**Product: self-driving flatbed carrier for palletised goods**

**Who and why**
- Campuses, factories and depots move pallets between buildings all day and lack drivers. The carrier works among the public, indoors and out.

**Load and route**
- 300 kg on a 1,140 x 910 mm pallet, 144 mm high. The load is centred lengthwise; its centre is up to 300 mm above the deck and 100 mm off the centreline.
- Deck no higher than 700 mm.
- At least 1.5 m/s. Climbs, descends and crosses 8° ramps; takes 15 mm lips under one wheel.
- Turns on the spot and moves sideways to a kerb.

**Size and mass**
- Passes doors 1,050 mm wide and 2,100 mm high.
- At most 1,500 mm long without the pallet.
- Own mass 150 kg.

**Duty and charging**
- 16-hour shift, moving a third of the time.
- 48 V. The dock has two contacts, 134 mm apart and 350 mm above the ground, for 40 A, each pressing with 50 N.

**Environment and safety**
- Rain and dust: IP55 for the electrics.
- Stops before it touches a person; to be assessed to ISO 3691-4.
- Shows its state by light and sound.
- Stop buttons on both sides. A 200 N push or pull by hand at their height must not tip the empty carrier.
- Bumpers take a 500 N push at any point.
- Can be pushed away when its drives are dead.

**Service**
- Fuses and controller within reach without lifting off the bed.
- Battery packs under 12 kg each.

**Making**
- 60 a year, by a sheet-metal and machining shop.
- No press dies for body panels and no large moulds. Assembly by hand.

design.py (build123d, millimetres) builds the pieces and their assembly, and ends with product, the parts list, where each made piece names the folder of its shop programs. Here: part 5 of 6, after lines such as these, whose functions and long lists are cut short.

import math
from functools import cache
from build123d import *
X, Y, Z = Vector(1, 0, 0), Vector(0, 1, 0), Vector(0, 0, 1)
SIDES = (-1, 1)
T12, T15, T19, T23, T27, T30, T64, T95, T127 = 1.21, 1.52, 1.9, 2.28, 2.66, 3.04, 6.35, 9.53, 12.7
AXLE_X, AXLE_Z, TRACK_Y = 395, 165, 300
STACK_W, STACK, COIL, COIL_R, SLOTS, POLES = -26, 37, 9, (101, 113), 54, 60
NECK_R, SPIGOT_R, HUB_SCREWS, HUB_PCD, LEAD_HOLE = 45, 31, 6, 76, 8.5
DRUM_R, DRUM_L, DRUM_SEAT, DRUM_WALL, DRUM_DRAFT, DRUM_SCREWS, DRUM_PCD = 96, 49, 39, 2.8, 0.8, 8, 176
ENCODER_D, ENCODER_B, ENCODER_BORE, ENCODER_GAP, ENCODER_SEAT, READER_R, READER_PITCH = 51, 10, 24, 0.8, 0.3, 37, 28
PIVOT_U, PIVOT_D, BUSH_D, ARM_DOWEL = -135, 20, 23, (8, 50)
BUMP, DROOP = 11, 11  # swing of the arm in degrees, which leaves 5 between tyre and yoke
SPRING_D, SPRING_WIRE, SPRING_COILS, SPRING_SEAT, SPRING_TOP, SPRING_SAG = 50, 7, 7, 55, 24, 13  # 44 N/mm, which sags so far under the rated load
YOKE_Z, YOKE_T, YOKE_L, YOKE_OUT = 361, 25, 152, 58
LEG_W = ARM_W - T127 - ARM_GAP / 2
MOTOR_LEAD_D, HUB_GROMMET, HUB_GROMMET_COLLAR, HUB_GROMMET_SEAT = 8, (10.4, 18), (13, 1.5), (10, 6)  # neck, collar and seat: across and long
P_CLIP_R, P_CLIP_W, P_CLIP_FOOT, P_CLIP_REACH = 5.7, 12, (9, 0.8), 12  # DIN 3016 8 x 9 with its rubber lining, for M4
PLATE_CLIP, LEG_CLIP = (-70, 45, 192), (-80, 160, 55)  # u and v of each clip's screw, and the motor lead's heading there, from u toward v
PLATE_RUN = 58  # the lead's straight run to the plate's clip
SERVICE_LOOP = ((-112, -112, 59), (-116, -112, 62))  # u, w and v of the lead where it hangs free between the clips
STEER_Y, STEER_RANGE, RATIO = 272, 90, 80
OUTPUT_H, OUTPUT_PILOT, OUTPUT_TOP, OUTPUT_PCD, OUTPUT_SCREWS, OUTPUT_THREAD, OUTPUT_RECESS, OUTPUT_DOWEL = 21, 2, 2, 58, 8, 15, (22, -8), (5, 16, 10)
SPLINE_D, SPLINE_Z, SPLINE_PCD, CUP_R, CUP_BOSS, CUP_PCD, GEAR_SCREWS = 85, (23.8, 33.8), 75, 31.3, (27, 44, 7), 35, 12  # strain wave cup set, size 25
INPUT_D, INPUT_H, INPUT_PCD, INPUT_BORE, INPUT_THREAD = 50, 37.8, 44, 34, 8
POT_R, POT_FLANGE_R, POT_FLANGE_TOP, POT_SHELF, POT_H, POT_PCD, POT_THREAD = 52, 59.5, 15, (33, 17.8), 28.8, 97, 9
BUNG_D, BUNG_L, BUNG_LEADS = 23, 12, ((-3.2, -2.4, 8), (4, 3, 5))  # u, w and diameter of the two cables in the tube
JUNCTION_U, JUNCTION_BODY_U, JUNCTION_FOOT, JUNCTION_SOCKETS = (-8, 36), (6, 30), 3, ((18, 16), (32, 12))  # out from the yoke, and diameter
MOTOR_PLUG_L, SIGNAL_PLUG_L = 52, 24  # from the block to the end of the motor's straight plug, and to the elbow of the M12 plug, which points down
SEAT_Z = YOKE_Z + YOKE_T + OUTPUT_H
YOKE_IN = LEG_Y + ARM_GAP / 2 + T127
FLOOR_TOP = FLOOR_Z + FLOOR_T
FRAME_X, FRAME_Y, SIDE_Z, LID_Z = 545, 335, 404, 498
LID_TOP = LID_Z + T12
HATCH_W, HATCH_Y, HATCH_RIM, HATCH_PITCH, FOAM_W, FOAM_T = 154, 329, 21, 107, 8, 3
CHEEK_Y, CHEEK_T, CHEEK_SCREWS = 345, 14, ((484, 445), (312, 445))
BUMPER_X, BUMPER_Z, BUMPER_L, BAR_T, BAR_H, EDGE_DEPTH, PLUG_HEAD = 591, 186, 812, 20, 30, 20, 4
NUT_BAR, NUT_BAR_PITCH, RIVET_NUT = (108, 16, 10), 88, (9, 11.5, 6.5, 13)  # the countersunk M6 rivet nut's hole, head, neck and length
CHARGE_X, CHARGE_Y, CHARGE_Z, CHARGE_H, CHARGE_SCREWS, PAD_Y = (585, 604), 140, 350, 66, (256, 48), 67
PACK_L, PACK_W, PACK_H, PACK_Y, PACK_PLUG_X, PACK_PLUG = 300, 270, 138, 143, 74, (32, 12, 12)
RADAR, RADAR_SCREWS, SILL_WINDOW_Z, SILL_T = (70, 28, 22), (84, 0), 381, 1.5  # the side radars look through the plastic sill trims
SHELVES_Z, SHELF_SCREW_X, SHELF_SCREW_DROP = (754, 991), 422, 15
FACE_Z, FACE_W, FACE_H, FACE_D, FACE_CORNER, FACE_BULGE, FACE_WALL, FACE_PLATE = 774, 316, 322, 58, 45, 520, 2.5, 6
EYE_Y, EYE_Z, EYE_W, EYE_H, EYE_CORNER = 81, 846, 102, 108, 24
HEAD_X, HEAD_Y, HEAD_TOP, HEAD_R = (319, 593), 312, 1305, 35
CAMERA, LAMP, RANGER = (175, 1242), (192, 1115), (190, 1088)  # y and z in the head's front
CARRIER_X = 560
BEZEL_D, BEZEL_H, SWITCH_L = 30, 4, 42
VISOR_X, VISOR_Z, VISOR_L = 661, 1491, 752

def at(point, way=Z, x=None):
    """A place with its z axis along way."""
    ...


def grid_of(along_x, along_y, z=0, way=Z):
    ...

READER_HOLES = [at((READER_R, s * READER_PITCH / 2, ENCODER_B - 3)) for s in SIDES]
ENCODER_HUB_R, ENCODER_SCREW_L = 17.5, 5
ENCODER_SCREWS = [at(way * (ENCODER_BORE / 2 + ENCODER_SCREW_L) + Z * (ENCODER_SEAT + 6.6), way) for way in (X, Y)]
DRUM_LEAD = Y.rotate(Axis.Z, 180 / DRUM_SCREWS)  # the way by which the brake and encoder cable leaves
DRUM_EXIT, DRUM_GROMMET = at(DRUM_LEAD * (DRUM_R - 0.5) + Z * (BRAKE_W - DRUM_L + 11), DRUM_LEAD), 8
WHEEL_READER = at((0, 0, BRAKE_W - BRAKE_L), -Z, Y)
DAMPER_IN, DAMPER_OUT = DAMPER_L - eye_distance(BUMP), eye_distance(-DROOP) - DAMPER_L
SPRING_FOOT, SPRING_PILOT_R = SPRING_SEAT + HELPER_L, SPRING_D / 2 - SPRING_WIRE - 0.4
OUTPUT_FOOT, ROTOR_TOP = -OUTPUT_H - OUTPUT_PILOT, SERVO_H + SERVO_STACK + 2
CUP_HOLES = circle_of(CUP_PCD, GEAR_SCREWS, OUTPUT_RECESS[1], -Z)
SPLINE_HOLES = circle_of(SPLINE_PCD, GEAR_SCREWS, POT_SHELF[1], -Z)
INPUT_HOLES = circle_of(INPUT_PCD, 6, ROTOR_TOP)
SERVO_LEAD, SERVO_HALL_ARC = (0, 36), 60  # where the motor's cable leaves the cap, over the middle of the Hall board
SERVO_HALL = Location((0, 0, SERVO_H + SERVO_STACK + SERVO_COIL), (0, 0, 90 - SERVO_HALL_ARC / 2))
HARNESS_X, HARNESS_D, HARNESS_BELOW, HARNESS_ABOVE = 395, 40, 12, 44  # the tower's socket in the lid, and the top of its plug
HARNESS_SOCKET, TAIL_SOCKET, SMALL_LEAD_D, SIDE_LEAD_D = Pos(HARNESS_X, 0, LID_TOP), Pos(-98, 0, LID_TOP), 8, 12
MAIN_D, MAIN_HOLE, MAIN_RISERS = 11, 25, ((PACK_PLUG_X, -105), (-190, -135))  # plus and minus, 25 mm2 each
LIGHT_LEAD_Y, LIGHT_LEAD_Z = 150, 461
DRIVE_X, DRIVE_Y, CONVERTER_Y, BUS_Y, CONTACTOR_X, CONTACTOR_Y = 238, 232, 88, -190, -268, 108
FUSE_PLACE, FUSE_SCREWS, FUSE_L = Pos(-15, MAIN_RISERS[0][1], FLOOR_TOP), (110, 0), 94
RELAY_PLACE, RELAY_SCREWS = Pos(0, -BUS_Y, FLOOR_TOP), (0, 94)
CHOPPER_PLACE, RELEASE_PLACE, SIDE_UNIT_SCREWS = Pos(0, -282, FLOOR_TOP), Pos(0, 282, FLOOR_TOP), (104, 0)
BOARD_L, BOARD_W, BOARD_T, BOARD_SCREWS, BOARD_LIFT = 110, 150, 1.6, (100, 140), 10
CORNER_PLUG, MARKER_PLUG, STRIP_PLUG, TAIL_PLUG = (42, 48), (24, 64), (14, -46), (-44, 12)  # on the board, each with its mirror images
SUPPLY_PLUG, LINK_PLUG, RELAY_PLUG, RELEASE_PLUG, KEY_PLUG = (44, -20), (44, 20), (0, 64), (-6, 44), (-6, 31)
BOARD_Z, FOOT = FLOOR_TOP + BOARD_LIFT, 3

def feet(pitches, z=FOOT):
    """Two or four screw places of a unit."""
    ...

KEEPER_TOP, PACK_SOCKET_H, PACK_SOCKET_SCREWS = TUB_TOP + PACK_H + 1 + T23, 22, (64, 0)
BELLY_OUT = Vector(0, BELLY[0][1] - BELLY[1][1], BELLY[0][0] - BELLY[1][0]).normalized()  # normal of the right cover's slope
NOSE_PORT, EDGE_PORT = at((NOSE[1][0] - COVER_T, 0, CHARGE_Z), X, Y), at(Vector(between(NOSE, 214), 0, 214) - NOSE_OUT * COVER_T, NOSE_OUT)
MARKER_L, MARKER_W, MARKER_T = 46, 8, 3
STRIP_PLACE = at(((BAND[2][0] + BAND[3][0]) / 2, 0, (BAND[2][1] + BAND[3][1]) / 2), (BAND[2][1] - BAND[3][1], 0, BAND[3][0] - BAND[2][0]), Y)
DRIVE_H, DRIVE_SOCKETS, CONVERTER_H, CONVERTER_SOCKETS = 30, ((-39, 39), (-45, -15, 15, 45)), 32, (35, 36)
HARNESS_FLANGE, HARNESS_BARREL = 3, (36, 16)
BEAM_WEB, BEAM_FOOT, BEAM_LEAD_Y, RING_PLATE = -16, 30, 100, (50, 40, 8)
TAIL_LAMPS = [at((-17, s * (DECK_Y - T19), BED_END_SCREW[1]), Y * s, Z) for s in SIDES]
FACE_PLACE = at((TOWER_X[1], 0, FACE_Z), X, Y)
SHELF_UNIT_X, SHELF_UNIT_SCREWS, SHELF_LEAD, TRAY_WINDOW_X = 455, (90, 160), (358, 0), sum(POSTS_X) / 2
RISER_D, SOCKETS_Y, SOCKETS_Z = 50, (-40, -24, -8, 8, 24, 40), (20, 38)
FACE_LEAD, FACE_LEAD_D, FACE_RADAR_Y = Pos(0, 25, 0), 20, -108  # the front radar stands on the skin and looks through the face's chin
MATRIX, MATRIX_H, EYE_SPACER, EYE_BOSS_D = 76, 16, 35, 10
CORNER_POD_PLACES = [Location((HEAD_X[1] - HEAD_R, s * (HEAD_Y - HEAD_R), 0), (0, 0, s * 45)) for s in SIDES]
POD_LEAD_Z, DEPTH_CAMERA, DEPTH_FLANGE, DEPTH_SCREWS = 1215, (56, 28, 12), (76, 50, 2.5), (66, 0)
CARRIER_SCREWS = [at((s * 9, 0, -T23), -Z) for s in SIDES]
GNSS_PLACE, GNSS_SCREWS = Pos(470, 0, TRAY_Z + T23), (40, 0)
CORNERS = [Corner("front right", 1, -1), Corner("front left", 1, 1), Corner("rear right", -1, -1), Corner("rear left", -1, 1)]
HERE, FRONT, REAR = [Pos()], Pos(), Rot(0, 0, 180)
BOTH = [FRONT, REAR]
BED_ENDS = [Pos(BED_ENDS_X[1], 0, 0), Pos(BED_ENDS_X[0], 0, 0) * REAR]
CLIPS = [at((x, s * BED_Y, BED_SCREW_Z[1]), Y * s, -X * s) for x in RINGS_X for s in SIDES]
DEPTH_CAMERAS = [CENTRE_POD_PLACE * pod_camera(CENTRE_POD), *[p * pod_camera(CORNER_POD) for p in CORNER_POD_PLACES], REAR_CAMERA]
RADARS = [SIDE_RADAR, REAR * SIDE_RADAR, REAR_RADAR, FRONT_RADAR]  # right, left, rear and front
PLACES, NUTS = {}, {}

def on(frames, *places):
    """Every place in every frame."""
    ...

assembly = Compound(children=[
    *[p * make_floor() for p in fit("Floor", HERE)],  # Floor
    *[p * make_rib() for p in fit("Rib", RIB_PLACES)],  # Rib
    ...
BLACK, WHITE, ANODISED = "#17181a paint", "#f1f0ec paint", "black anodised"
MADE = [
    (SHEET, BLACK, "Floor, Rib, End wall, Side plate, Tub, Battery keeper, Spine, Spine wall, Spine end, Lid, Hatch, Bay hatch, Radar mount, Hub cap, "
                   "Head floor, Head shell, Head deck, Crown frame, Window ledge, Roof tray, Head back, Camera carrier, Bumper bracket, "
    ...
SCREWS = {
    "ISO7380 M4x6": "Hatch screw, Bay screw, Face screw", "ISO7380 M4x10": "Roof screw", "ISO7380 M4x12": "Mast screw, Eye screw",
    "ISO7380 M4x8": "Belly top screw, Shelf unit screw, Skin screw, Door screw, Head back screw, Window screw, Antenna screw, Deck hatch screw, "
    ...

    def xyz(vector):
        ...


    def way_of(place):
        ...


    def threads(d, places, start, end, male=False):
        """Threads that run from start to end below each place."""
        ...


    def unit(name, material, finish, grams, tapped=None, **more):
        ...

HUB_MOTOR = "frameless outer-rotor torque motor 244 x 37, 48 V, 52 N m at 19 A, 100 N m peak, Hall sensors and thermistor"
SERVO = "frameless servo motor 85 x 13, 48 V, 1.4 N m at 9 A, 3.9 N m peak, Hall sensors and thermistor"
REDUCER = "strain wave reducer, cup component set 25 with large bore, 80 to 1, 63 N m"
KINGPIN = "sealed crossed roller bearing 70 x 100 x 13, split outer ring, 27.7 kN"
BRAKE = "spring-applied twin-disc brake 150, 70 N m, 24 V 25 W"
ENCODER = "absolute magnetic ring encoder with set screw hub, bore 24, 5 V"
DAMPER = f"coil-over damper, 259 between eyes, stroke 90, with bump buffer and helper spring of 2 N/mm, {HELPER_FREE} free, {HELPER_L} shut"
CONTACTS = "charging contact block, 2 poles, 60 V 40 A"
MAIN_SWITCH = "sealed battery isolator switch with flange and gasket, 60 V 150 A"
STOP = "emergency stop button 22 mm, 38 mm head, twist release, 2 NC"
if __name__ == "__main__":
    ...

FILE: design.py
    KEY_SWITCH = "key switch 22 mm, 24 V 6 A, on - off - tow, three contacts closed at on and one at tow, springs back from tow"
    LASHING = "lashing ring with clip, M8, 400 daN"
    EDGE = "pressure-sensitive safety edge 20 x 30, 8k2, self-adhesive, {} long"
    HARNESS = "sealed keyed circular {}, 29 poles, 60 V 13 A"
    STRAP = "lashing strap 38 mm with hooks, {}"
    GROMMETS = {"Floor": ("sealing", MAIN_HOLE, 2.7, 4.5), "Radar": ("sealing", SMALL_LEAD_D, 2.7, 0.6), "Wall": ("sealing", SMALL_LEAD_D, 2.3, 0.6),
                "Spine": ("sealing", SMALL_LEAD_D, 2.3, 0.6), "Bar": ("sealing", SMALL_LEAD_D, 1.5, 0.5), "Bumper": ("sealing", SMALL_LEAD_D, 3, 0.6),
                "Drum": ("sealing", DRUM_GROMMET, 2.8, 0.6), "Shelf": ("open", RISER_D, 1.5, 9), "Neck": ("open", RISER_D, 3, 11),
                "Face": ("open", FACE_LEAD_D, 1.2, 1.5), "Pod": ("open", SIDE_LEAD_D, 1.2, 0.8)}
    FLANGED = unit("flanged button head screw ISO 7380-2 M6x12, A2", "stainless steel 304", "stainless steel", 4.6, threads(6, HERE, 0, 12, True))
    THIN_NUT = unit("thin panel nut M14x1, hexagon 17, 2.5 thick, brass", "brass", "nickel", 2, threads(14, HERE, -2.5, 0))
    BUSHING = threads(22, HERE, 0, 16, True)
    EYE_SCREW = unit("shoulder screw 10 x 40, M8, ISO 7379, 12.9", "alloy steel 12.9", "blackened steel", 39, threads(8, HERE, 2.8, 13, True))
    ENCODER_RING = unit(ENCODER, "aluminium with a magnetic tape", "dark grey plastic", 28,
                        threads(3, ENCODER_SCREWS, ENCODER_BORE / 2 + ENCODER_SCREW_L - ENCODER_HUB_R, ENCODER_SCREW_L))
    P_CLIP = unit("rubber-lined cable P-clip DIN 3016, for a cable of 8, band 9, for M4", "mild steel", "zinc steel", 3)
    ENCODER_HEAD = unit(ENCODER, "PA6", "black plastic", 15)
    CIRCLIP = unit("shaft circlip DIN 471 25 x 1.2, groove 23.9 x 1.3", "spring steel", "blackened steel", 1.8, flexible=True)
    BOUGHT = {
        "Tyre": unit("block tread cushion tyre 13 x 5 with a microcellular core, bond-on, 266 seat", "rubber NR", "black rubber", 2300),
        "Wheel stator": unit(HUB_MOTOR, "laminated silicon steel", "steel", 2250),
        "Wheel windings": unit(HUB_MOTOR, "copper, varnished", "copper", 1080),
        "Hall board": unit(HUB_MOTOR, "glass-epoxy board", "green plastic", 6),
        "Wheel rotor": unit(HUB_MOTOR, "steel ring with neodymium magnets", "nickel", 1250),
        "Shaft seal": unit("rotary shaft seal 90 x 110 x 12, type A, nbr", "rubber", "black rubber", 83),
        "Circlip": CIRCLIP, "Tube circlip": CIRCLIP,
        "Key": unit("parallel key 8 x 7 x 28, DIN 6885 form A", "steel C45", "bright steel", 11.5),
        "Brake body": unit(BRAKE, "steel and copper", "zinc steel", 2280, threads(3, on([WHEEL_READER], *READER_HOLES), ENCODER_B - 3, ENCODER_B + 4)),
        "Brake disc": unit(BRAKE, "friction lining on a steel hub", "dark grey steel", 390),
        "Wheel encoder ring": ENCODER_RING, "Wheel encoder": ENCODER_HEAD, "Steering encoder ring": ENCODER_RING, "Steering encoder": ENCODER_HEAD,
        "Bush": unit("flanged steel-backed bush with PTFE lining 20 x 23 x 11.5, flange 30, 140 MPa", "steel with a PTFE lining", "dark grey steel", 12),
        "Pivot cap": unit("sealing cap 23 x 2.5, pressed in", "PA6", "black plastic", 0.7),
        "Pivot pin": unit("hardened stainless dowel pin ISO 8734 20 m6 x 50, C1, both ends ground to f7 for 13.5", "stainless steel 420", "stainless steel", 122),
        "Damper body": unit(DAMPER, "steel and aluminium", BLACK, 332),
        "Damper rod": unit(DAMPER, "hard-chromed steel", "chrome", 157),
        "Spring retainer": unit(DAMPER, "aluminium", ANODISED, 25),
        "Helper spring": unit(DAMPER, "spring steel and aluminium", "#c8202a paint", 66),
        "Lower eye screw": EYE_SCREW, "Upper eye screw": EYE_SCREW,
        "Junction block": unit("sealed junction block with a keyed motor socket, 40 A, and a keyed 12-pole socket, on torsion-rated tails", "PA6", "black plastic", 60),
        "Kingpin inner ring": unit(KINGPIN, "bearing steel", "bright steel", 150), "Kingpin outer ring": unit(KINGPIN, "bearing steel", "bright steel", 200),
        "Circular spline": unit(REDUCER, "cast iron", "grey steel", 210, threads(4, SPLINE_HOLES, *[z - POT_SHELF[1] for z in SPLINE_Z])),
        "Flexspline": unit(REDUCER, "alloy steel", "bright steel", 84, threads(4, CUP_HOLES, *[OUTPUT_TOP + z - OUTPUT_RECESS[1] for z in (0, CUP_BOSS[2])])),
        "Wave generator": unit(REDUCER, "bearing steel", "bright steel", 126, threads(3, INPUT_HOLES, *[ROTOR_TOP - INPUT_H + z for z in (0, INPUT_THREAD)])),
        "Steering Hall board": unit(SERVO, "glass-epoxy board", "green plastic", 3.5),
        "Steering stator": unit(SERVO, "laminated silicon steel", "steel", 164),
        "Steering windings": unit(SERVO, "copper, potted", "copper", 168),
        "Steering rotor": unit(SERVO, "steel ring with neodymium magnets", "nickel", 120),
        "Battery": unit("sealed lithium battery pack IP67, 48 V 35 Ah, 60 A, 120 A peak, with protection board, thermistor and blind-mate plug",
                        "cells in an aluminium case", "#2c3440 paint", 9700),
        "Battery socket": unit("sealed floating blind-mate socket, 2 poles, 60 V 125 A", "PA6", "black plastic", 70),
        "Braking chopper": unit("braking chopper with resistor, 57 V, 2 kW for 10 s, 150 W on a metal plate", "aluminium", "aluminium", 450),
        "Release battery": unit("lithium standby battery 24 V 2 Ah, 6 A, with charger, protection board and thermistor", "cells in an ABS case", "#2c3440 plastic", 380),
        "Tail socket": unit("sealed keyed panel socket M14x1 with its plug, 12 poles, 30 V 1.5 A", "brass", "nickel", 16, threads(14, HERE, 0, 11, True)),
        "Harness socket": unit(HARNESS.format("bulkhead socket M40x1.5 with gasket"), "PA6-GF30", "black plastic", 48,
                               [*threads(HARNESS_D, HERE, 0, HARNESS_BELOW - 1, True), *threads(HARNESS_BARREL[0], HERE, -HARNESS_BARREL[1], -HARNESS_FLANGE - 1, True)]),
        "Harness plug": unit(HARNESS.format("cable plug with coupling ring"), "PA6-GF30", "black plastic", 56,
                             threads(HARNESS_BARREL[0], HERE, -HARNESS_BARREL[1], -HARNESS_FLANGE - 2)),
        "Harness nut": unit("hex lock nut M40x1.5, 46 across flats, 5 high", "PA6-GF30", "black plastic", 4, threads(HARNESS_D, HERE, -5, 0)),
        "Breather": unit("breather drain M14x1 with gasket, IP66", "brass", "nickel", 19, threads(14, HERE, 0, 9, True)),
        "Lid screw": FLANGED, "Band screw": FLANGED, "Bed screw": FLANGED, "Tower screw": FLANGED,
        "Servo drive": unit("two-channel servo drive 48 V, 40 A peak each, CAN, safe torque off", "aluminium", ANODISED, 450),
        "Converter 24 V": unit("DC-DC converter 48 V to 24 V, 360 W", "aluminium", "aluminium", 480),
        "Converter 12 V": unit("DC-DC converter 48 V to 12 V, 120 W", "aluminium", "aluminium", 380),
        "Charge diode": unit("ideal diode module 60 V 40 A", "aluminium", "aluminium", 130),
        "Contactor": unit("sealed contactor 150 A with precharge, coil 24 V 3 W", "PA6", "black plastic", 190),
        "Main fuse": unit("fuse holder with 125 A 58 V fuse", "PA6", "black plastic", 125),
        "Distribution block": unit("fused distribution block 58 V 150 A, 8 ways, with negative bus", "PA6", "dark grey plastic", 260),

        "Safety relay": unit("configurable safety relay 24 V 4 W, two channels, with 8k2 edge inputs, four radar inputs, CAN speed monitor, "
                             "status output and a monitored reset input of 11 to 30 V, 3k3", "PA6", "#e2b51c plastic", 210),
        "Safety radar": unit("sealed safety radar sensor 24 V 2 W, field 150 x 90 degrees, 4 m, 100 ms, two safe outputs, fields chosen over CAN",
                             "PBT-GF30", "black plastic", 80),
        "Standoff": unit("brass board spacer M3 x 10 with a stud of 6", "brass", "brass", 2.2,
                         [*threads(3, HERE, 0, 6, True), *threads(3, HERE, -BOARD_LIFT, 7 - BOARD_LIFT)]),
        "Eye spacer": unit("brass spacer M4 x 35 with a stud of 8", "brass", "nickel", 12.5,
                           [*threads(4, HERE, 0, 8, True), *threads(4, HERE, -EYE_SPACER, 7 - EYE_SPACER)]),
        **{f"{name} grommet": unit(f"{kind} rubber grommet for hole {hole}, panel {panel}", "rubber EPDM", "black rubber", grams)
           for name, (kind, hole, panel, grams) in GROMMETS.items()},
        "Cable bung": unit("slit two-cable sealing insert for a bore of 21, 12 long, for cables of 8 and 5", "rubber EPDM", "black rubber", 4),
        "Hub grommet": unit("slit rubber sleeve grommet with one collar, for hole 10, 18 long, for a cable of 8", "rubber EPDM", "black rubber", 0.8),
        "Plate clip": P_CLIP, "Leg clip": P_CLIP,
        "Entry plate": unit("sealed cable entry plate with gasket, for two cables of 6", "PA6", "black plastic", 33),
        "Hatch seal": unit(f"closed-cell foam tape {FOAM_W} x {FOAM_T}, self-adhesive", "foam", "black rubber", 6),
        "Pad washer": unit("large or penny washer ISO7093 M8, 24 x 2, zinc steel", "mild steel", "zinc steel", 6.23),
        "Rivet nut": unit("blind rivet nut M6, countersunk head, sheet 1.5-4, steel", "zinc steel", "zinc steel", 3.6, threads(6, HERE, *RIVET_NUT[2:])),
        "Bumper plug": unit("ribbed insert for the end of a 30 x 20 x 3 box tube", "polyethylene", "black plastic", 3.7),
        "Tube plug": unit("ribbed insert for the end of a 30 x 20 x 1.5 box tube", "polyethylene", "black plastic", 3.7),
        "Roof washer": unit("rubber sealing washer 4 x 8 x 1", "rubber EPDM", "grey rubber", 0.05),
        "Marker light": unit("LED marker light 24 V 0.5 W, self-adhesive", "PC", "#dfe3ea plastic", 3),
        "Light strip": unit("sealed LED strip 24 V 4 W, self-adhesive", "PC", "#e4f3ff plastic", 14),
        "Tail lamp": unit("LED beacon 24 V 2 W, self-adhesive", "PC", "#8fb1e6 plastic", 45),
        "Contact block": unit(CONTACTS, "PA6", "#1c1d20 plastic", 380),
        "Plus pad": unit(CONTACTS, "copper", "copper", 140), "Minus pad": unit(CONTACTS, "copper", "copper", 140),
        "Isolator": unit(MAIN_SWITCH, "PA6", "black plastic", 170), "Isolator knob": unit(MAIN_SWITCH, "PA6", "red plastic", 10),
        "Stop button": unit(STOP, "PA6", "black plastic", 42, BUSHING), "Stop button head": unit(STOP, "PA6", "#c4202b plastic", 14),
        "Key switch": unit(KEY_SWITCH, "zinc", "chrome", 55, BUSHING), "Key barrel": unit(KEY_SWITCH, "brass", "nickel", 6),
        "Switch nut": unit("thin panel nut M22x1, hexagon 25, 3 thick, brass", "brass", "nickel", 4.5, threads(22, HERE, -3, 0)),
        "Bumper edge": unit(EDGE.format(BUMPER_L), "rubber EPDM", "black rubber", 260),
        "Top edge": unit(EDGE.format(VISOR_L), "rubber EPDM", "black rubber", 240),
        "Ring clip": unit(LASHING, "steel", "zinc steel", 55), "Lashing ring": unit(LASHING, "steel", "zinc steel", 55),
        "Computer": unit("sealed vision computer 24 V 60 W, with inertial unit", "aluminium", "dark grey paint", 1400,
                         threads(4, grid_of(*SHELF_UNIT_SCREWS), -8, 0)),
        "Router": unit("sealed router with modem and satellite receiver, 24 V 10 W", "aluminium", "aluminium", 500,
                       threads(4, grid_of(*SHELF_UNIT_SCREWS), -8, 0)),
        "Fan": unit("sealed fan 80 x 80 x 25, 24 V 3 W", "pbt, glass-filled", "black plastic", 74),
        "LED matrix": unit("potted LED matrix module 76 x 76, 12 V 3 W", "PC", "#ffd978 plastic", 45),
        "Speaker": unit("weatherproof speaker 66, 4 ohm 5 W", "steel and ferrite", "black plastic", 110),
        "Camera": unit("sealed camera 30 x 30, 12 V 1.5 W, coaxial link", "aluminium", "#101114 paint", 45, threads(3, CARRIER_SCREWS, T23, T23 + 7)),
        "Head lamp": unit("sealed LED lamp 28, 12 V 3 W", "aluminium", "#f8fbff plastic", 45, threads(3, CARRIER_SCREWS, T23, T23 + 7)),
        "Range sensor": unit("ultrasonic range sensor M14x1, 12 V 0.3 W", "brass", "#45474d plastic", 12, threads(14, HERE, 0, 19, True)),
        "Sensor nut": THIN_NUT, "Socket nut": THIN_NUT, "Breather nut": THIN_NUT,
        "Depth camera": unit("sealed stereo depth camera, USB 5 V 2.5 W", "aluminium", "#0e0f12 paint", 70),
        "Mast antenna": unit("mast antenna for mobile network, side mount", "glass fibre", "#17181a plastic", 190),
        "Satellite antenna": unit("satellite positioning antenna 72, 5 V 0.1 W", "ASA", "white plastic", 120, threads(4, feet(GNSS_SCREWS, 0), -8, 0)),
        "Pallet": unit("wooden pallet 1140 x 910", "pine", "pine", 18000, prop=True),
        "Carton": unit("carton 600 x 490 x 405 with goods", "card", "#9a6b43 paint", 20000, prop=True),
        "Rear strap": unit(STRAP.format("rear"), "fabric", "#1a1a24 fabric", 250, prop=True),
        "Front strap": unit(STRAP.format("front"), "fabric", "#1a1a24 fabric", 250, prop=True),
    }
    pieces = {name: {"folder": name.lower().replace(" ", "_"), "material": material, "finish": finish}
              for material, finish, names in MADE for name in names.split(", ")}
    pieces |= {name: {"bought": standard} for standard, names in SCREWS.items() for name in names.split(", ")} | BOUGHT
    for name in ("Rim screw, Drum screw, Belly screw, Belly top screw, Nose screw, Bed side screw, Ring screw, Skin screw, Skin bolt, Door screw, "
                 "Window screw, Switch cover screw, Roof screw, Eye screw").split(", "):
        pieces[name]["finish"] = "stainless steel"
    pieces["Window top screw"]["finish"] = "blackened steel"

    # ------------------------------------------------------------ copies, joins and steps

    def every(names, k=0, of=1):
        """The copies of these pieces, or the k-th of so many equal shares of them."""
        return [f"{name}-{n + 1}" for name in names.split(", ") for n in range(len(PLACES[name])) if n * of // len(PLACES[name]) == k]

    def own(names, k):
        return every(names, k, len(CORNERS))

    def place_of(copy):
        name, number = copy.rsplit("-", 1)
        return PLACES[name][int(number) - 1]

    def join(how, names, to):
        """Joins the copies of each piece, share by share, to those of another."""
        bases = every(to)
        return [[copy, base, how] for name in names.split(", ") for k, base in enumerate(bases) for copy in every(name, k, len(bases))]

    def reach(copy):
        """A screw or nut is free after its own length; other pieces come from further off."""
        standard = pieces.get(copy.rsplit("-", 1)[0], {}).get("bought", "")
        return 15 if standard == FLANGED["bought"] else 200 if standard not in SCREWS else float(standard.split("x")[-1]) + 3 if "x" in standard else 10

    def put(copies, way=None, travel=None, *further):
        if isinstance(copies, str):
            copies = [copies] if copies.startswith("@") else every(copies)
        if copies[0] in NUTS:  # a sheet comes with its nuts pressed in
            return [step for copy in copies for step in put(f"@{copy} with nuts", way, travel, *further)]
        if further:
            return [{"put": copies, "path": [xyz(move) for move in (Vector(way) * travel, *further)]}]
        return [{"put": copies, **({"from": xyz(way), "travel": travel or reach(copies[0])} if way else {})}]

    def each(copies, way=Z, travel=None, *further):
        """Puts copies from one way of their own frames."""
        steps = {}
        for copy in every(copies) if isinstance(copies, str) else copies:
            steps.setdefault(tuple(xyz(way_of(place_of(copy) * at((0, 0, 0), way)))), []).append(copy)
        return [step for direction, same in steps.items() for step in put(same, direction, travel, *further)]

    def group(name, *steps):
        return [{"group": name, "steps": [step for some in steps for step in some]}]

    def radar(k):
        return [*each(every("Safety radar", k, len(RADARS))), *each(every("Radar screw", k, len(RADARS)))]

    def yoke_head(k):
        return f"Yoke head {CORNERS[k].hand}-{k // 2 + 1}"

    joins = [
        *join("weld", "Rib, End wall, Side plate, Tub, Spine wall, Spine end", "Floor"),
        *join("weld", "Side plate, Spine, Spine wall, Battery guide, Battery keeper, Battery stop, Cover block", "Tub"),
        *[[web, side, "weld"] for web in every("Rib, End wall") for side in every("Side plate")],
        *join("weld", "Spine wall, Spine end", "Spine"), *join("weld", "Spine wall", "Spine end"),
        *[[bar, sheet, "weld"] for k, sheet in enumerate(every("Spine, Roof tray")) for bar in every("Nut bar", k, 3)],
        *join("weld", "Belly inset", "Belly cover"), *join("weld", "Bed beam, Bed stringer, Lip gusset, Bed end", "Bed deck"),
        *[[mount, sheet, "weld"] for mount, sheet in zip(every("Radar mount"), ("Floor-1", "Floor-1", "Bed deck-1"))],
        *[[stringer, beam, "weld"] for stringer in every("Bed stringer") for beam in every("Bed beam")[:2]],
        *join("weld", "Tower post, Tower back", "Tower base"), *join("weld", "Tower post", "Neck tray"), *join("weld", "Tower shelf, Neck tray", "Tower back"),
        *[[shelf, post, "weld"] for shelf in every("Tower shelf") for post in every("Tower post")],
        *join("weld", "Head floor, Head deck", "Head shell"), *join("weld", "Crown frame, Window ledge", "Head deck"), *join("weld", "Roof tray", "Crown frame"),
        *join("weld", "Bar bracket", "Top bar"),
        *[[nut, sheet, "press"] for sheet, nuts in NUTS.items() for nut in nuts],
        *join("press", "Face insert", "Face plate"),  # melted in
        *join("crimp", "Rivet nut", "Bumper bar"),
        *join("press", "Bumper plug", "Bumper bar"), *join("press", "Tube plug", "Top bar"),
        # The lid lies on a bead of sealant along each end wall and rib, which rings every screw hole and also fills its skirts
        *[["Lid-1", web, "glue"] for web in every("End wall, Rib")],
        *join("glue", "Tyre", "Rim"), *join("glue", "Wheel rotor", "Rotor housing"), *join("glue", "Wheel stator", "Stator hub"),
        *join("glue", "Steering stator", "Steering cap"), *join("glue", "Steering rotor", "Rotor shaft"),
        *join("press", "Shaft seal", "Motor cover"), *join("glue", "Bearing outer ring", "Stator hub"), *join("press", "Bearing inner ring", "Axle"),
        *join("snap", "Circlip", "Axle"), *join("press", "Pivot pin", "Leg"), *join("press", "Cable bung", "Cable tube"),
        *join("press", "Cable tube, Output dowel", "Output hub"), *join("press", "Rotor bearing inner ring", "Cable tube"), *join("snap", "Tube circlip", "Cable tube"),
        *[[ring, seat, "glue"] for k in range(4) for ring, seat in zip(own("Rotor bearing outer ring", k), own("Wave generator, Rotor shaft", k))],
        *join("press", "Arm dowel", "Arm spacer"), *join("press", "Hub grommet", "Stator hub"),
        *join("glue", "Clip bar, Clip strap", "Leg"),  # bedded in adhesive under their screws' clamp, so that they neither creep nor fret
        *[[bush, arm, "press"] for k in range(4) for bush, arm in zip(own("Bush, Pivot cap", k), 2 * own("Outer arm, Inner arm", k))],
        *[[light, cheek, "glue"] for light, cheek in zip(every("Marker light"), ("Cheek A-1", "Cheek B-1", "Cheek B-2", "Cheek A-2"))],
        *join("snap", "Floor grommet, Radar grommet", "Floor"), *join("snap", "Wall grommet", "End wall"),
        *join("snap", "Spine grommet", "Spine end"), *join("snap", "Drum grommet", "Brake drum"), *join("snap", "Shelf grommet", "Tower shelf"),
        *join("snap", "Neck grommet", "Neck tray"), *join("snap", "Face grommet", "Tower skin"), *join("snap", "Pod grommet", "Head shell"),
        *join("snap", "Bumper grommet", "Bumper bar"), *join("snap", "Bar grommet", "Top bar"),
        *join("glue", "Hatch seal, Bay seal", "Lid"), *join("glue", "Light strip", "Nose band"), *join("glue", "Bumper edge", "Bumper bar"),
        *join("glue", "Top edge", "Top bar"), *[[lamp, "Bed end-2", "glue"] for lamp in every("Tail lamp")],
        *join("glue", "Face plate, Eye lens, Grille", "Face shell"), *join("glue", "Speaker", "Face plate"),
        *join("rests", "Pallet", "Bed deck"), *join("rests", "Carton", "Pallet"),
        *join("rests", "Rear strap, Front strap", "Carton"),  # they are drawn tight, with their hooks in the lashing rings
    ]

    # ------------------------------------------------------------ the four corners

    # The arms are drawn level, as they stand under the rated load; the empty robot stands about 5 higher
    # The four radars guard all round, and the relay takes their fields from the speed: 2 m ahead at 2 m/s, where a stop with its 160 ms of delay takes
    # 0.9 m on the level and 1.4 m downhill; 0.3 m beyond the robot and its pallet at 0.3 m/s, where it takes 0.07 m. It holds 0.3 m/s when it reverses,
    # crabs or sees a person within 3 m. Only into its dock does it run with the front field off, at 0.1 m/s: an edge then stops it in 9 of its 20 mm.
    # With a pallet on, it neither reverses nor turns on the spot until tests show that the rear radar catches people close behind the pallet.
    bodies, joints, stops, loops, couples, springs, drives, order = {"chassis": every("Floor")}, [], [], [], [], [], [], []
    for k, c in enumerate(CORNERS):
        yoke, rotor, arm, wheel, tube, rod = (f"{c.name} {link}" for link in ("yoke", "rotor", "arm", "wheel", "damper", "damper rod"))
        steer, swing, stroke = f"{c.name} steering", f"{c.name} swing", f"{c.name} stroke"
        mine = lambda names: own(names, k)
        bodies |= {
            yoke: [yoke_head(k), *mine("Output hub, Output screw, Output dowel, Thrust ring, Kingpin inner ring, Flexspline, Cup screw, Cable tube, Cable bung, "
                                       "Rotor bearing inner ring, Tube circlip, Steering encoder ring, Steering ring screw, Junction block, Junction screw, "
                                       "Leg, Leg screw, Pivot pin, Upper eye screw, Spring, Clip bar, Clip strap, Clip strap screw, Leg clip, Leg clip screw")],
            rotor: mine("Wave generator, Rotor shaft, Input screw, Steering rotor, Rotor bearing outer ring"),
            arm: mine("Outer arm, Inner arm, Arm spacer, Arm dowel, Bush, Pivot seal, Pivot cap, Lower eye screw, Stator hub, Wheel stator, Wheel windings, "
                      "Hall board, Bearing outer ring, Brake plate, Hub screw, Brake body, Brake screw, Wheel encoder, Wheel encoder screw, Brake drum, "
                      "Drum ring, Drum grommet, Drum screw, Spigot seal, Hub grommet, Plate clip, Plate clip screw, Blanking screw"),
            wheel: mine("Tyre, Rim, Hub cap, Rim screw, Rotor housing, Wheel rotor, Axle, Axle screw, Motor cover, Cover screw, Shaft seal, O-ring, Circlip, "
                        "Bearing inner ring, Bearing sleeve, Key, Brake disc, Wheel encoder ring, Wheel ring screw"),
            tube: mine("Damper body, Helper spring"), rod: mine("Damper rod, Spring retainer"),
        }
        joints += [
            {"name": steer, "type": "hinge", "on": "chassis", "moves": yoke, "at": xyz(c.steering.position), "axis": xyz(Z),
             "range": [-STEER_RANGE, STEER_RANGE]},
            {"name": rotor, "type": "hinge", "on": "chassis", "moves": rotor, "at": xyz(c.steering.position), "axis": xyz(Z)},
            {"name": swing, "type": "hinge", "on": yoke, "moves": arm, "at": xyz(c.point(PIVOT_U, LEG_W)), "axis": xyz(c.swing_axis), "range": [-DROOP, BUMP]},
            {"name": wheel, "type": "hinge", "on": arm, "moves": wheel, "at": xyz(c.hub.position), "axis": xyz(Y)},
            {"name": f"{c.name} damper eye", "type": "hinge", "on": arm, "moves": tube, "at": xyz(c.lower_eye), "axis": xyz(c.swing_axis)},
            {"name": stroke, "type": "slide", "on": tube, "moves": rod, "at": xyz(c.lower_eye), "axis": xyz(c.stroke), "range": [-DAMPER_IN, DAMPER_OUT]},
        ]
        loops += [{"between": [rod, yoke], "at": xyz(c.upper_eye), "axis": xyz(c.swing_axis)}]
        stops += [{"joint": swing, "at": end, "between": mine("Damper rod, Damper body")} for end in (-DROOP, BUMP)]
        couples += [{"follows": rotor, "drive": steer, "ratio": -RATIO, "between": mine("Wave generator, Flexspline"), "unit": True}]
        springs += [{"copy": mine("Spring")[0], "from": [tube, xyz(c.lower_eye + c.stroke * SPRING_FOOT)], "to": [rod, xyz(c.upper_eye - c.stroke * SPRING_TOP)]}]
        drives += [{"joint": steer, "by": mine("Steering stator, Steering rotor"), "rated": 63, "peak": 137, "speed": 90},
                   {"joint": wheel, "by": mine("Wheel stator, Wheel rotor"), "rated": 52, "peak": 100, "speed": 695, "brake": True}]

        out, inward = c.out, -c.out
        bearings, rotor_bearings = (list(zip(mine(f"{name} inner ring"), mine(f"{name} outer ring"))) for name in ("Bearing", "Rotor bearing"))
        order += [
            *group(f"{c.name} cover", put(mine("Motor cover")), put(mine("Shaft seal"), inward), put(mine("O-ring"), out)),
            *group(f"{c.name} shaft", put(mine("Axle")), put([*bearings[0]], inward), put(mine("Bearing sleeve"), inward)),
            *group(f"{c.name} bell", put(mine("Rotor housing")), put(mine("Wheel rotor"), inward), put(f"@{c.name} shaft", inward), each(mine("Axle screw"))),
            *group(f"{c.name} motor", put(mine("Stator hub")), put(mine("Wheel stator, Wheel windings, Hall board"), out), put(f"@{c.name} bell", out),
                   put([*bearings[1]], inward), put(mine("Circlip"), inward), put(f"@{c.name} cover", inward), each(mine("Cover screw"))),
            *[step for n, (name, way) in enumerate((("Outer", inward), ("Inner", out)))
              for step in group(f"{c.name} {name.lower()} arm", put(mine(f"{name} arm")), put([mine("Bush")[n]], way), put([mine("Pivot seal")[n]], way),
                                put([mine("Pivot cap")[n]], -way), put(mine("Spigot seal"), way) if name == "Inner" else [])],
            *group(f"{c.name} spacer", put(mine("Arm spacer")), each(mine("Arm dowel"))),
            *group(f"{c.name} strut", put(mine("Damper body, Damper rod, Helper spring")), each(mine("Spring")), each(mine("Spring retainer"), -Y)),
            *group(f"{c.name} fork", put([yoke_head(k)]), put(mine("Leg"), -Z), each(mine("Leg screw")),
                   each(mine("Clip bar, Clip strap")), each(mine("Clip strap screw")), put(mine("Pivot pin"), out),
                   each(mine("Junction block")), each(mine("Junction screw"))),
            # The plate's clip is laid round the motor's lead, at its mark, and screwed down before the plate goes over the axle.
            *group(f"{c.name} brake plate", put(mine("Brake plate")), each(mine("Plate clip")), each(mine("Plate clip screw, Blanking screw"))),
            *group(f"{c.name} drum", put(mine("Brake drum")), each(mine("Drum ring, Drum grommet"))),
            *group(f"{c.name} tyre", put(mine("Rim")), put(mine("Tyre"), inward)),
            *group(f"{c.name} kingpin", put(mine("Output hub")), each(mine("Output dowel")), put(mine("Cable tube"), Z), put(mine("Flexspline"), Z),
                   each(mine("Cup screw")), put(mine("Kingpin inner ring, Kingpin outer ring"), -Z)),
            *group(f"{c.name} gear case", put(mine("Steering housing")), put(mine("Circular spline"), Z), each(mine("Spline screw")),
                   put(mine("Steering pad"), -Z), each(mine("Housing screw"))),
            *group(f"{c.name} input", put(mine("Rotor shaft")), put(mine("Steering rotor"), Z), put(mine("Wave generator"), -Z), each(mine("Input screw"))),
            *group(f"{c.name} can", put(mine("Steering cap")), put(mine("Steering stator, Steering windings, Steering Hall board"), -Z)),
            *group(f"{c.name} module", put(mine("Kingpin housing")), put(f"@{c.name} kingpin", Z), put(f"@{c.name} gear case", Z),
                   each(mine("Reducer screw")), put([*rotor_bearings[0]], Z), put(f"@{c.name} input", Z), put([*rotor_bearings[1]], Z),
                   put(mine("Tube circlip"), Z), put(f"@{c.name} can", Z), each(mine("Cap screw")),
                   put(mine("Steering encoder ring"), Z), each(mine("Steering ring screw")), put(mine("Steering encoder"), Z), each(mine("Steering encoder screw")),
                   put(mine("Thrust ring"), -Z), put(f"@{c.name} fork", -Z), each(mine("Output screw")), put(mine("Cable bung"), -Z),
                   put(f"@{c.name} strut", c.fore), each(mine("Upper eye screw")), put(f"@{c.name} inner arm", inward), put(f"@{c.name} spacer", out),
                   put(f"@{c.name} outer arm", out), each(mine("Lower eye screw")), put(f"@{c.name} motor", out),
                   put(mine("Hub grommet"), inward, HUB_GROMMET[1] + 2, Z * 30, inward * 100), put(f"@{c.name} brake plate", inward), each(mine("Hub screw")),
                   each(mine("Leg clip")), each(mine("Leg clip screw")),
                   each(mine("Key"), X), put(mine("Brake body, Brake disc"), inward), each(mine("Brake screw")),
                   put(mine("Wheel encoder ring"), inward), each(mine("Wheel ring screw")), put(mine("Wheel encoder"), inward), each(mine("Wheel encoder screw")),
                   put(f"@{c.name} drum", inward), each(mine("Drum screw")),
                   put(f"@{c.name} tyre", out), put(mine("Hub cap"), out), each(mine("Rim screw"))),
        ]

    # ------------------------------------------------------------ order of the rest

    ENDS, FLANKS = ((0, X), (1, -X)), ((0, -Y), (1, Y))
    order += [  # nuts are pressed into the bent sheets before these are welded, and masked for coating
        *[step for sheet, nuts in NUTS.items() for step in group(f"{sheet} with nuts", [{"put": [sheet]}], each(nuts))],
        *[step for k, _ in FLANKS for step in group(f"belly cover {k + 1}", put(every("Belly cover", k, 2)), each(every("Belly inset", k, 2), -BELLY_OUT))],
        *[step for k, _ in ENDS for step in group(f"bar {k + 1}", put(every("Bumper bar", k, 2)), each(every("Rivet nut", k, 2), Z, 20),
                                                  each(every("Bumper plug", k, 2), Z, 20), each(every("Bumper grommet", k, 2), Z, 10),
                                                  each(every("Bumper edge", k, 2), X))],
        *[step for k, way in ENDS for step in group(f"bumper {k + 1}", put(every("Bumper bracket", k, 2)), put(f"@bar {k + 1}", way),
                                                    each(every("Bar screw", k, 2)))],
        *group("top bar", put("Top bar"), put("Bar bracket", -X), each("Tube plug", Z, 20), each("Bar grommet", Z, 10), put("Top edge", X)),
        *[step for k in range(4) for step in group(f"loop {k + 1}", put(every("Tie loop", k, 4)), put(every("Loop collar nut", k, 4), Z, 25))],
        *[step for k, _ in ENDS for step in group(f"spine {k + 1}", put(every("Spine", k, 2)), put(every("Nut bar", k, 3), Z),
                                                  put(every("Spine wall", k, 2), Z))],
        *group("tub", put("Tub"), put("Battery guide, Battery stop", Z), put("Battery keeper", Z), put("Cover block", Z)),
        *group("lid", put("Lid"), each("Tail socket, Harness socket", Z, 20), each("Socket nut, Harness nut", Z, 20)),
        *group("bed", put("Bed deck"), put("Bed stringer", -Z), put(every("Bed beam")[:1], -X, 300), put(every("Bed beam")[1:], X, 600),
               each("Lip gusset", -Y, 90, -Z * 200), put(every("Radar mount")[2:], -Z), each("Bed end", X),
               each("Bed side", -Y), each("Bed side screw"), each("Ring plate", Z, 110, -Z * 200),
               *[put(every("Ring clip, Lashing ring", k, 4), way_of(CLIPS[k])) for k in range(4)], each("Ring screw"),
               *[put(f"@loop {k + 1}", -Z) for k in range(4)], *[each(every("Loop nut", k, 4), Z, 15, Y * (-1) ** k * 60, -Z * 100) for k in range(4)],
               each("Tail lamp"), radar(2)),
        *group("tower frame", put("Tower base"), put("Tower post", Z), put("Tower shelf, Neck tray", Z, 600), put("Tower back", -X),
               each("Shelf grommet", Z, 20, X * 300)),
        *group("face back", put("Face plate"), each("Face insert"), each("LED matrix"), each("Eye spacer"), each("Speaker")),
        *group("face", put("Face shell"), each("Eye lens", -Z), each("Grille", -Z), put("@face back", -X), each("Eye screw")),
        *group("skin", put("Tower skin"), each("Face grommet"), radar(3), put("@face", X), each("Face screw")),
        *group("door", put("Service door"), each("Fan"), each("Fan screw"), each("Fan nut")),
        *group("cameras", put("Camera carrier"), each("Camera, Head lamp"), each("Camera screw")),
        *group("tray", put("Roof tray"), put(every("Nut bar", 2, 3), -Z)),
        *group("head", put("Head shell"), put("Head floor, Head deck", -X), put("Crown frame, Window ledge", Z), put("@tray", Z), each("Pod grommet"),
               each("Centre pod, Corner pod", X), each("Pod screw"), each("Depth camera"), each("Depth camera screw"), each("Range sensor"),
               each("Sensor nut", Z, 40, Z * 60, -X * 300),
               put("@cameras", -X, 60, Z * 23.2, -X * 300), each("Carrier screw", Z, 30, -X * 300),
               each("Satellite antenna"), each("Antenna screw"), put("Crown window", X), each("Window screw, Window top screw"),
               *[put(every("Stop button, Stop button head", k, 2), way) for k, way in FLANKS], put("Key switch, Key barrel", -Y),
               each("Switch nut", Z, 130, X * 90, Z * 200), put("Mast antenna", Y), each("Mast screw"), put("@top bar", X), each("Bar bracket screw"),
               each("Switch cover"), each("Switch cover screw")),

        *put("Floor"), *put("Rib, End wall", Z), *put(every("Radar mount")[:2], -Z), *put("@tub", -Z), *each("Side plate", -Y),
        *[step for k, way in ENDS for step in put(f"@spine {k + 1}", way)], *each("Spine end", X),
        *each("Floor grommet, Radar grommet, Wall grommet, Spine grommet"), *each("Breather"), *each("Breather nut", Z, 350), *radar(0), *radar(1),
        *[step for c in CORNERS for step in put(f"@{c.name} module", -Z)], *each("Pad washer"), *each("Pad screw"),
        *each("Servo drive, Converter 24 V, Converter 12 V, Charge diode, Contactor, Main fuse, Distribution block, Safety relay, Standoff"),
        *each("Braking chopper, Release battery"), *each("Unit screw"), *each("Controller board"), *each("Board screw"),
        *each("Battery socket", -Y, 400), *put("Socket screw", Z, 11, Y * 400), *each("Battery", -Y, 400),
        *[step for k, way in FLANKS for step in each(every("Battery screw", k, 2), Z, 20, way * 150)],
        *[step for k, way in FLANKS for step in put(f"@belly cover {k + 1}", way)], *each("Belly screw, Belly top screw"), *each("Sill trim", -Y),
        *each("Sill screw"), *each("Nose cover", X), *each("Nose screw"), *put("Entry plate", X), *put("Isolator, Isolator knob", -X), *each("Port screw"),
        *put("Charge housing", X), *put("Contact block, Plus pad, Minus pad", X), *each("Contact screw"),
        *[step for k, way in ENDS for step in put(f"@bumper {k + 1}", -Z)], *each("Bracket screw"),
        *put("@lid", Z), *each("Lid screw"), *each("Hatch seal, Bay seal"), *each("Bay hatch"), *each("Bay screw"),
        *each("Nose band", X), *each("Band screw"), *each("Light strip"), *each("Cheek A", -Y), *each("Cheek B", Y), *each("Cheek screw, Marker light"),
        *put("@tower frame", Z), *[step for screw in every("Tower screw") for step in put([screw], Z, 30, -Y * place_of(screw).position.Y, X * 300)],
        *each("Harness plug", Z, 30, X * 300), *put("Computer, Router", X), *each("Shelf unit screw"),
        *put("@head", Z), *each("Head screw, Neck grommet", Z, 45, -X * 300), *put("Head back", -X), *each("Head back screw"), *put("Roof", Z),
        *each("Roof washer"), *each("Roof screw"),
        *put("@skin", X), *each("Skin screw, Skin bolt"), *put("@door", -X), *each("Router cover"), *each("Door screw"),
        *each("Hatch"), *each("Hatch screw"), *put("@bed", Z), *each("Bed screw"), *each("Deck hatch"), *each("Deck hatch screw"),
        *put("Pallet", Z), *put("Carton", Z), {"put": every("Rear strap, Front strap"), "in_place": "tied"},
    ]

    # ------------------------------------------------------------ electrics, all
    # 48 V, 125 A on 25 mm2: both packs -> their sockets -> main fuse -> isolator -> two contactors in series -> distribution block; the packs'
    #     minus -> its negative bus. All motors at their rated torque take 84 A; at their peak, for 3 s, 196 A, which the packs (240 A) and fuse bear.
    #     Three fused ways are fed ahead of the contactors: two supply the converters, so that a stop leaves the computer on,
    #     and one takes 40 A from the charging pads through a diode, which keeps the bare pads dead. Only leads under 20 A hold both poles.
    # 48 V, 40 A each on two 6 mm2 cores: block -> four two-channel drives, each 20 A rated and 47 A peak from the block. One channel feeds a wheel motor
    #     (37 A peak in the phases), the other a steering motor (26 A, which the drive caps at 11); both have Hall sensors and a thermistor in their cable. Each drive reads
    #     both encoders of its corner. Braking charges the packs; the chopper on the block's last way takes what they refuse when full or cold.
    # 24 V, 15 A: converter -> controller board (7 A fuse) -> safety relay -> radars; converter -> computer -> router and fan. The board switches the markers, strips
    #     and beacons, and the four brakes (1 A each), whose pairs share the CAN cable to each drive and the encoder cable from there to the wheel.
    # 12 V, 10 A: converter -> computer -> cameras, head lamps, range sensors, eyes and speaker. CAN links the computer to the board,
    #     the drives and the relay, with a TVS array at each of the board's six bus plugs.
    #     All that goes up the tower passes one plug in the lid (23 of its 29 poles), all that goes to the bed another (10 of 12).
    # Stop circuit: both buttons and the key switch in series, the three safety edges and the four radars (six cores each) -> safety relay (two channels)
    #     -> both contactor coils and the board's brake supply. A stop thus cuts the drives and closes the brakes, each through its own clamp diode,
    #     within 60 ms. The board reads the relay's status output and a contact of the key. Only when the key has been turned off and on, and the circuit
    #     is whole, does it send the relay a reset pulse, 20 V and 6 mA from a high-side switch.
    # Towing: while the key is held at tow, the release battery opens the brakes past relay and processor, with the drives dead. It can then be pushed.

    def clipped(d, body, *corners):
        """Points of a run that is clipped to one body, its corners bent to 3.3 diameters."""
        p = [Vector(q) for q in corners]
        ways = [(b - a).normalized() for a, b in zip(p, p[1:])]
        points = [(p[0], ways[0])]
        for q, before, after in zip(p[1:], ways, ways[1:]):
            back = max(3.3 * d * math.tan(math.radians(before.get_angle(after)) / 2), d)
            points += [(q - before * back, before), (q + after * back, after)]
        return [[body, xyz(q), xyz(way)] for q, way in [*points, (p[-1], ways[-1])]]

    def cable(d, *runs, finish="black rubber"):
        return {"d": d, "finish": finish, "through": [point for body, *corners in runs for point in clipped(d, body, *corners)]}

    def lead(d, *corners, finish="black rubber"):
        return cable(d, ("chassis", *corners), finish=finish)

    def spot(place, x, y, z):
        return (place * Pos(x, y, z)).position

    def plug(xy, level, i=1, j=1):
        """Down from a level into a plug on the board."""
        return (i * xy[0], j * xy[1], level), (i * xy[0], j * xy[1], BOARD_Z + BOARD_T + 7)

    def terminal(x, level, row=-1):
        """Down from a level into the safety relay."""
        return (x, RELAY_PLACE.position.Y + 31 * row, level), (x, RELAY_PLACE.position.Y + 31 * row, FLOOR_TOP + 30)

    def harness_socket(x, y, level):
        """Up from a level into the tower's socket."""
        return (HARNESS_X + x, y, level), (HARNESS_X + x, y, LID_TOP - HARNESS_BELOW)

    def harness_plug(x, y):
        """Down into the tower's plug."""
        return (HARNESS_X + x, y, LID_TOP + HARNESS_ABOVE + 30), (HARNESS_X + x, y, LID_TOP + HARNESS_ABOVE)

    def radar_tail(k):
        return spot(RADARS[k], RADAR[0] / 2, 0, 14)

    def drive_socket(c, column, row, level):
        x, y = c.fore.X * (DRIVE_X + DRIVE_SOCKETS[0][column]), c.out.Y * (DRIVE_Y + DRIVE_SOCKETS[1][row])
        return (x, y, level), (x, y, FLOOR_TOP + DRIVE_H + 6)

    def converter_socket(side, i, j, level):
        x, y = DRIVE_X + i * CONVERTER_SOCKETS[0], side * (CONVERTER_Y + j * CONVERTER_SOCKETS[1])
        return (x, y, level), (x, y, FLOOR_TOP + CONVERTER_H + 6)

    POWER, SIGNAL, SAFETY = "orange rubber", "grey rubber", "yellow rubber"
    LOW, MID, HIGH, BUS_TOP, UNDER_YOKE, UNDER_LID = 440, 468, 488, FLOOR_TOP + 26, YOKE_Z + 4.5, LID_Z - 4.5
    STUDS_X, SOCKET_TOP = SWITCH_L - NOSE_PORT.position.X, KEEPER_TOP + PACK_SOCKET_H  # of the isolator and of the packs' sockets
    cables = []

    for c in CORNERS:
        i, j, yoke, arm = c.fore.X, c.out.Y, f"{c.name} yoke", f"{c.name} arm"
        here = lambda x, y, z: (i * x, j * y, z)
        in_tube = lambda n, z, lean=0: here(AXLE_X + BUNG_LEADS[n][0] - lean / 2, STEER_Y + BUNG_LEADS[n][1] + lean, z)
        under, coil_w, face_w, socket_v = UNDER_YOKE - AXLE_Z, STACK_W + STACK + COIL / 2, STEER_Y - TRACK_Y - YOKE_IN, YOKE_Z + YOKE_T / 2 - AXLE_Z
        drum = lambda r: spot(c.drum, DRUM_LEAD.X * r, DRUM_LEAD.Y * r, DRUM_EXIT.position.Z)
        on_plug = lambda n, along, down=0: c.point(JUNCTION_BODY_U[n] + SIDES[n] * along, face_w - JUNCTION_SOCKETS[n][0], socket_v - down)
        on_plate = lambda along: spot(c.plate_clip, P_CLIP_REACH, 0, P_CLIP_R) + c.way(PLATE_CLIP[2]) * along
        on_leg = lambda along: spot(c.leg_clip, P_CLIP_REACH, 0, P_CLIP_R) + c.way(LEG_CLIP[2]) * along
        cables += [
            # The motor's lead leaves the hub through a grommet and is gripped by two P-clips, on the brake plate and on the leg. It flexes only
            # between them, in a loop over the arm's pivot that is 30 longer than full droop asks, so neither the hub's seal nor the plug is pulled.
            cable(MOTOR_LEAD_D, (arm, c.point(0, coil_w, COIL_R[0]), c.point(0, coil_w, HUB_PCD / 2), c.point(0, -87, HUB_PCD / 2),
                                 on_plate(-PLATE_RUN), on_plate(P_CLIP_W / 2)),
                  (arm, *[c.point(*p) for p in SERVICE_LOOP]),
                  (yoke, on_leg(-P_CLIP_W / 2), on_leg(P_CLIP_W / 2 + MOTOR_LEAD_D), on_plug(0, MOTOR_PLUG_L + 2 * MOTOR_LEAD_D), on_plug(0, 2)), finish=POWER),
            # That of brake and encoder swings from the drum's grommet to its plug in a slack S, away from the nose cover.
            cable(5, (arm, drum(READER_R + 7), drum(DRUM_R + 4)),
                  (yoke, on_plug(1, -4, 62), on_plug(1, SIGNAL_PLUG_L, 72), on_plug(1, SIGNAL_PLUG_L), on_plug(1, 2))),
            # The block's two tails are gripped by the bung, and lie free from there to the rib, in a loop: 90 degrees twist 0.5 m of them.
            cable(8, (yoke, c.point(11, face_w, under), c.point(5, -70, under), in_tube(0, UNDER_YOKE), in_tube(0, SEAT_Z + 10)),
                  ("chassis", in_tube(0, 455, 1.5), in_tube(0, UNDER_LID, 1.5), here(421, 220, UNDER_LID), here(423, 130, 484), here(423, 55, 484),
                   here(367, 55, 484), here(367, DRIVE_Y + DRIVE_SOCKETS[1][1], 484), *drive_socket(c, 1, 1, 484)), finish=POWER),
            cable(5, (yoke, c.point(20, face_w, under), c.point(20, -50, under), in_tube(1, UNDER_YOKE), in_tube(1, SEAT_Z + 10)),
                  ("chassis", in_tube(1, 460), in_tube(1, UNDER_LID), here(431, 222, UNDER_LID), here(432, 130, 480), here(432, 45, 476), here(357, 45, 476),
                   here(357, 232, 474), here(245, 232, 474), *drive_socket(c, 0, 3, 474))),
            cable(2, (arm, spot(c.hub, 82, 58, coil_w + 5.3), spot(c.hub, 66, 48, coil_w + 5.3), spot(c.hub, 8, 76, coil_w + 2),
                      spot(c.hub, 6, COIL_R[0], coil_w + 2))),
            cable(2, (arm, spot(c.hub * WHEEL_READER, 36, 40, 0), spot(c.hub * WHEEL_READER, 36, 40, 8), spot(c.hub * WHEEL_READER, 36, 18, 8))),
            lead(7, *[here(AXLE_X, STEER_Y - SERVO_LEAD[1], z) for z in (SEAT_Z + SERVO_HALL.position.Z + 1.6, HIGH + 4)], *drive_socket(c, 1, 2, HIGH + 4),
                 finish=POWER),
            lead(4, here(AXLE_X - 18, STEER_Y + 32, 479), *drive_socket(c, 1, 3, 479), finish=SIGNAL),
            lead(5, *plug(CORNER_PLUG, MID, i, j)[::-1], here(120, 135, MID), *drive_socket(c, 0, 0, MID + 10), finish=SIGNAL),
            *[lead(5.5, *[(i * (50 + 7 * n), BUS_Y + j * 26, z) for z in (BUS_TOP, HIGH - 2)], here(96 + 7 * n * j, 240 - 14 * n * j - 7 * (j < 0), HIGH - 2),
                   *drive_socket(c, 0, 1 + (n == (j < 0)), HIGH - 2), finish=finish) for n, finish in enumerate((POWER, "black rubber"))],
            lead(3, here(562, CHEEK_Y - MARKER_T, 474), here(562, 300, 474), *[here(x, LIGHT_LEAD_Y, LIGHT_LEAD_Z) for x in (560, 115)],
                 here(80, LIGHT_LEAD_Y, MID + 4), *plug(MARKER_PLUG, MID + 4, i, j)),
        ]
    for s in SIDES:
        cables += [
            lead(8, *[(x, 8 * s, z) for x, z in ((PACK_PLUG_X - 16, SOCKET_TOP), (PACK_PLUG_X - 16, 360), (16 - PACK_PLUG_X, 360), (16 - PACK_PLUG_X, SOCKET_TOP))],
                 finish=POWER if s < 0 else "black rubber"),
            lead(6, (38, BUS_Y + 30 - 5 * s, BUS_TOP), (38, BUS_Y + 30 - 5 * s, MID + 7), (80, s * 108, MID + 3), *converter_socket(s, -1, 1, MID + 10),
                 finish=POWER),
            lead(5.5, *[(14 * s, y, z) for y, z in ((BUS_Y - 30, BUS_TOP), (BUS_Y - 30, 482), (CHOPPER_PLACE.position.Y + 20, 482),
                                                    (CHOPPER_PLACE.position.Y + 20, FLOOR_TOP + 40))], finish=POWER if s < 0 else "black rubber"),
            lead(5, *converter_socket(s, 1, -1, MID + 12)[::-1], (321, s * 20, MID), *harness_socket(0, s * 6, MID)),
            lead(5, *harness_plug(0, s * 6)[::-1], (SHELF_LEAD[0] + 8, s * 8, 700),
                 (SHELF_LEAD[0] + 8, s * 8, SHELVES_Z[0] + SOCKETS_Z[0]), (386, s * 8, SHELVES_Z[0] + SOCKETS_Z[0])),
            lead(3, spot(BOTH[s < 0] * STRIP_PLACE, 0, 0, 0), spot(BOTH[s < 0] * STRIP_PLACE, 0, 0, -13), (s * 559, 0, LIGHT_LEAD_Z),
                 (s * 525, 0, LIGHT_LEAD_Z), (s * 480, -18, 459), (s * 80, -18, 459), *plug(STRIP_PLUG, 459, s)),
            lead(6, (CHARGE_X[0], 6 * s, CHARGE_Z), (425, 6 * s, CHARGE_Z), (425, 6 * s, LOW), (DRIVE_X + 29, 6 * s, LOW),
                 finish=POWER if s < 0 else "black rubber"),
            lead(6, (DRIVE_X - 29, 6 * s, LOW), (92 - 6 * s, 6 * s, LOW), (92 - 6 * s, -175 + 6 * s, LOW - 4), (62, -175 + 6 * s, LOW - 4),
                 finish=POWER if s < 0 else "black rubber"),
            lead(4, (s * (BUMPER_X + BAR_T), 0, BUMPER_Z), (s * 570, 0, BUMPER_Z), *[spot(BOTH[s < 0] * EDGE_PORT, 0, 0, z) for z in (25, -25)],
                 (s * 380, 40, 300), (s * 380, 40, 455),
                 (s * 350, 110, 455), (s * 321, 110, 462), (s * 290, 75, 464), (s * 150, 95, 464), (s * 100, 100, 456), *terminal(s * 40, MID), finish=SAFETY),
            lead(3, *[spot(BED_ENDS[1] * Pos(-6, 0, 0) * TAIL_LAMPS[s < 0], 0, 0, z) for z in (0, -40)], (-520, s * 330, 552), (-520, s * BEAM_LEAD_Y, 552),
                 spot(TAIL_SOCKET, 0, s * BEAM_LEAD_Y, 53), spot(TAIL_SOCKET, 0, s * 2, 53), spot(TAIL_SOCKET, 0, s * 2, 12)),
            lead(3, spot(TAIL_SOCKET, 0, s * 2, -12), spot(TAIL_SOCKET, 0, s * 2, -28), *plug(TAIL_PLUG, MID + 3, 1, s)),
            lead(3, *terminal(-20 + 5 * s, MID + 5)[::-1], (-120, 120 + 5 * s, MID + 5), (-225, 128 + 5 * s, MID + 10),
                 *[(CONTACTOR_X, s * (CONTACTOR_Y - 13), z) for z in (MID + 14, FLOOR_TOP + 46)], finish=SAFETY),
        ]
    cables += [
        lead(MAIN_D, (PACK_PLUG_X, -8, SOCKET_TOP), (PACK_PLUG_X, -8, 370), (*MAIN_RISERS[0], 370), (*MAIN_RISERS[0], 457.5), spot(FUSE_PLACE, FUSE_L / 2, 0, 38),
             finish=POWER),
        lead(MAIN_D, (-PACK_PLUG_X, -8, SOCKET_TOP), (-PACK_PLUG_X, -8, 370), (*MAIN_RISERS[1], 370), (*MAIN_RISERS[1], 460), (-115, -132, 460), (-62, -155, LOW - 1)),
        lead(MAIN_D, spot(FUSE_PLACE, -FUSE_L / 2, 0, 30), (-160, -105, 449), (-230, -10, LOW), (-425, -10, LOW), (-425, -10, CHARGE_Z), (STUDS_X, -10, CHARGE_Z),
             finish=POWER),
        lead(MAIN_D, (STUDS_X, 10, CHARGE_Z), (-410, 10, CHARGE_Z), (-410, 30, 448), (-400, 118, 448), (CONTACTOR_X - 26, CONTACTOR_Y, 448), finish=POWER),
        lead(MAIN_D, (CONTACTOR_X, CONTACTOR_Y - 26, 451.5), (CONTACTOR_X, 26 - CONTACTOR_Y, 451.5), finish=POWER),
        lead(MAIN_D, (CONTACTOR_X + 22, -CONTACTOR_Y - 14, LOW), (-205, -153, LOW + 1), (-110, -147, LOW + 4), (-62, -178, LOW - 2), finish=POWER),
        lead(8, (CONTACTOR_X + 22, CONTACTOR_Y + 14, LOW - 4), (-215, 140, LOW + 2), (-85, 135, LOW + 4), (-85, -20, LOW + 4), (-80, -80, 476),
             (-25, BUS_Y + 30, 476), (-25, BUS_Y + 30, BUS_TOP), finish=POWER),
        lead(5, *converter_socket(-1, -1, -1, MID + 8)[::-1], (120, -22, MID + 2), *plug(SUPPLY_PLUG, MID + 2)),
        lead(5, *plug(RELEASE_PLUG, HIGH - 6)[::-1], *[(RELEASE_PLUG[0], RELEASE_PLACE.position.Y - 14, z) for z in (HIGH - 6, FLOOR_TOP + 46)]),
        lead(6, *plug(RELAY_PLUG, MID + 4)[::-1], *terminal(0, MID + 4), finish=SAFETY),
    ]

    def lane(n, z):
        """The n-th place in the bundle that rises through the tower."""
        return SHELF_LEAD[0] - 14 + 5 * (n % 4), 5 * (n // 4) - 12.5, z

    def to_computer(n, z, to):
        x, y, level = 368 + 5 * (to // 6), SOCKETS_Y[to % 6], SHELVES_Z[0] + SOCKETS_Z[to // 6]
        return lane(n, z), lane(n, SHELVES_Z[1] - 20), (x, y, level + 45), (x, y, level), (386, y, level)

    def to_router(n, z, to):
        level = SHELVES_Z[1] + SOCKETS_Z[0]
        return lane(n, z), lane(n, level), (396, SOCKETS_Y[to], level)

    def to_plug(n, z, x, y):
        return lane(n, z), lane(n, 700), *harness_plug(x, y)

    def socket_to_relay(y, x):
        return *harness_socket(-9, y, 460)[::-1], (100, y + 8, 460), (65, 75 + y, 458), *terminal(x, MID - 4)

    for k, s in enumerate(SIDES):
        pod_place = CORNER_POD_PLACES[k]
        cables += [
            lead(3, (CARRIER_X, s * CAMERA[0], CAMERA[1]), (520, s * CAMERA[0], CAMERA[1]), *to_computer(1 + k * 20, 1200, 6 + 5 * k), finish=SIGNAL),
            lead(3, (CARRIER_X, s * LAMP[0], LAMP[1]), (520, s * LAMP[0], LAMP[1]), *to_computer(2 + k * 20, 1130, 5 * k)),
            lead(3, (HEAD_X[1] - 20, s * RANGER[0], RANGER[1]), (520, s * RANGER[0], RANGER[1]), *to_computer(3 + k * 20, 1110, 1 + 3 * k), finish=SIGNAL),
            lead(3, spot(DEPTH_CAMERAS[1 + k], 16, 0, -DEPTH_CAMERA[2]), spot(pod_place, 44, 0, POD_LEAD_Z), spot(pod_place, 5, 0, POD_LEAD_Z),
                 (500, s * 240, POD_LEAD_Z), *to_computer(6 + k * 12, 1180, 7 + 3 * k), finish=SIGNAL),
            lead(3, spot(FACE_PLACE, s * (EYE_Y - MATRIX / 2), EYE_Z - FACE_Z, 18), spot(FACE_PLACE, s * 5, EYE_Z - FACE_Z, 18), spot(FACE_PLACE, s * 5, 25, 18),
                 spot(FACE_PLACE, s * 5, 25, -44)),
        ]
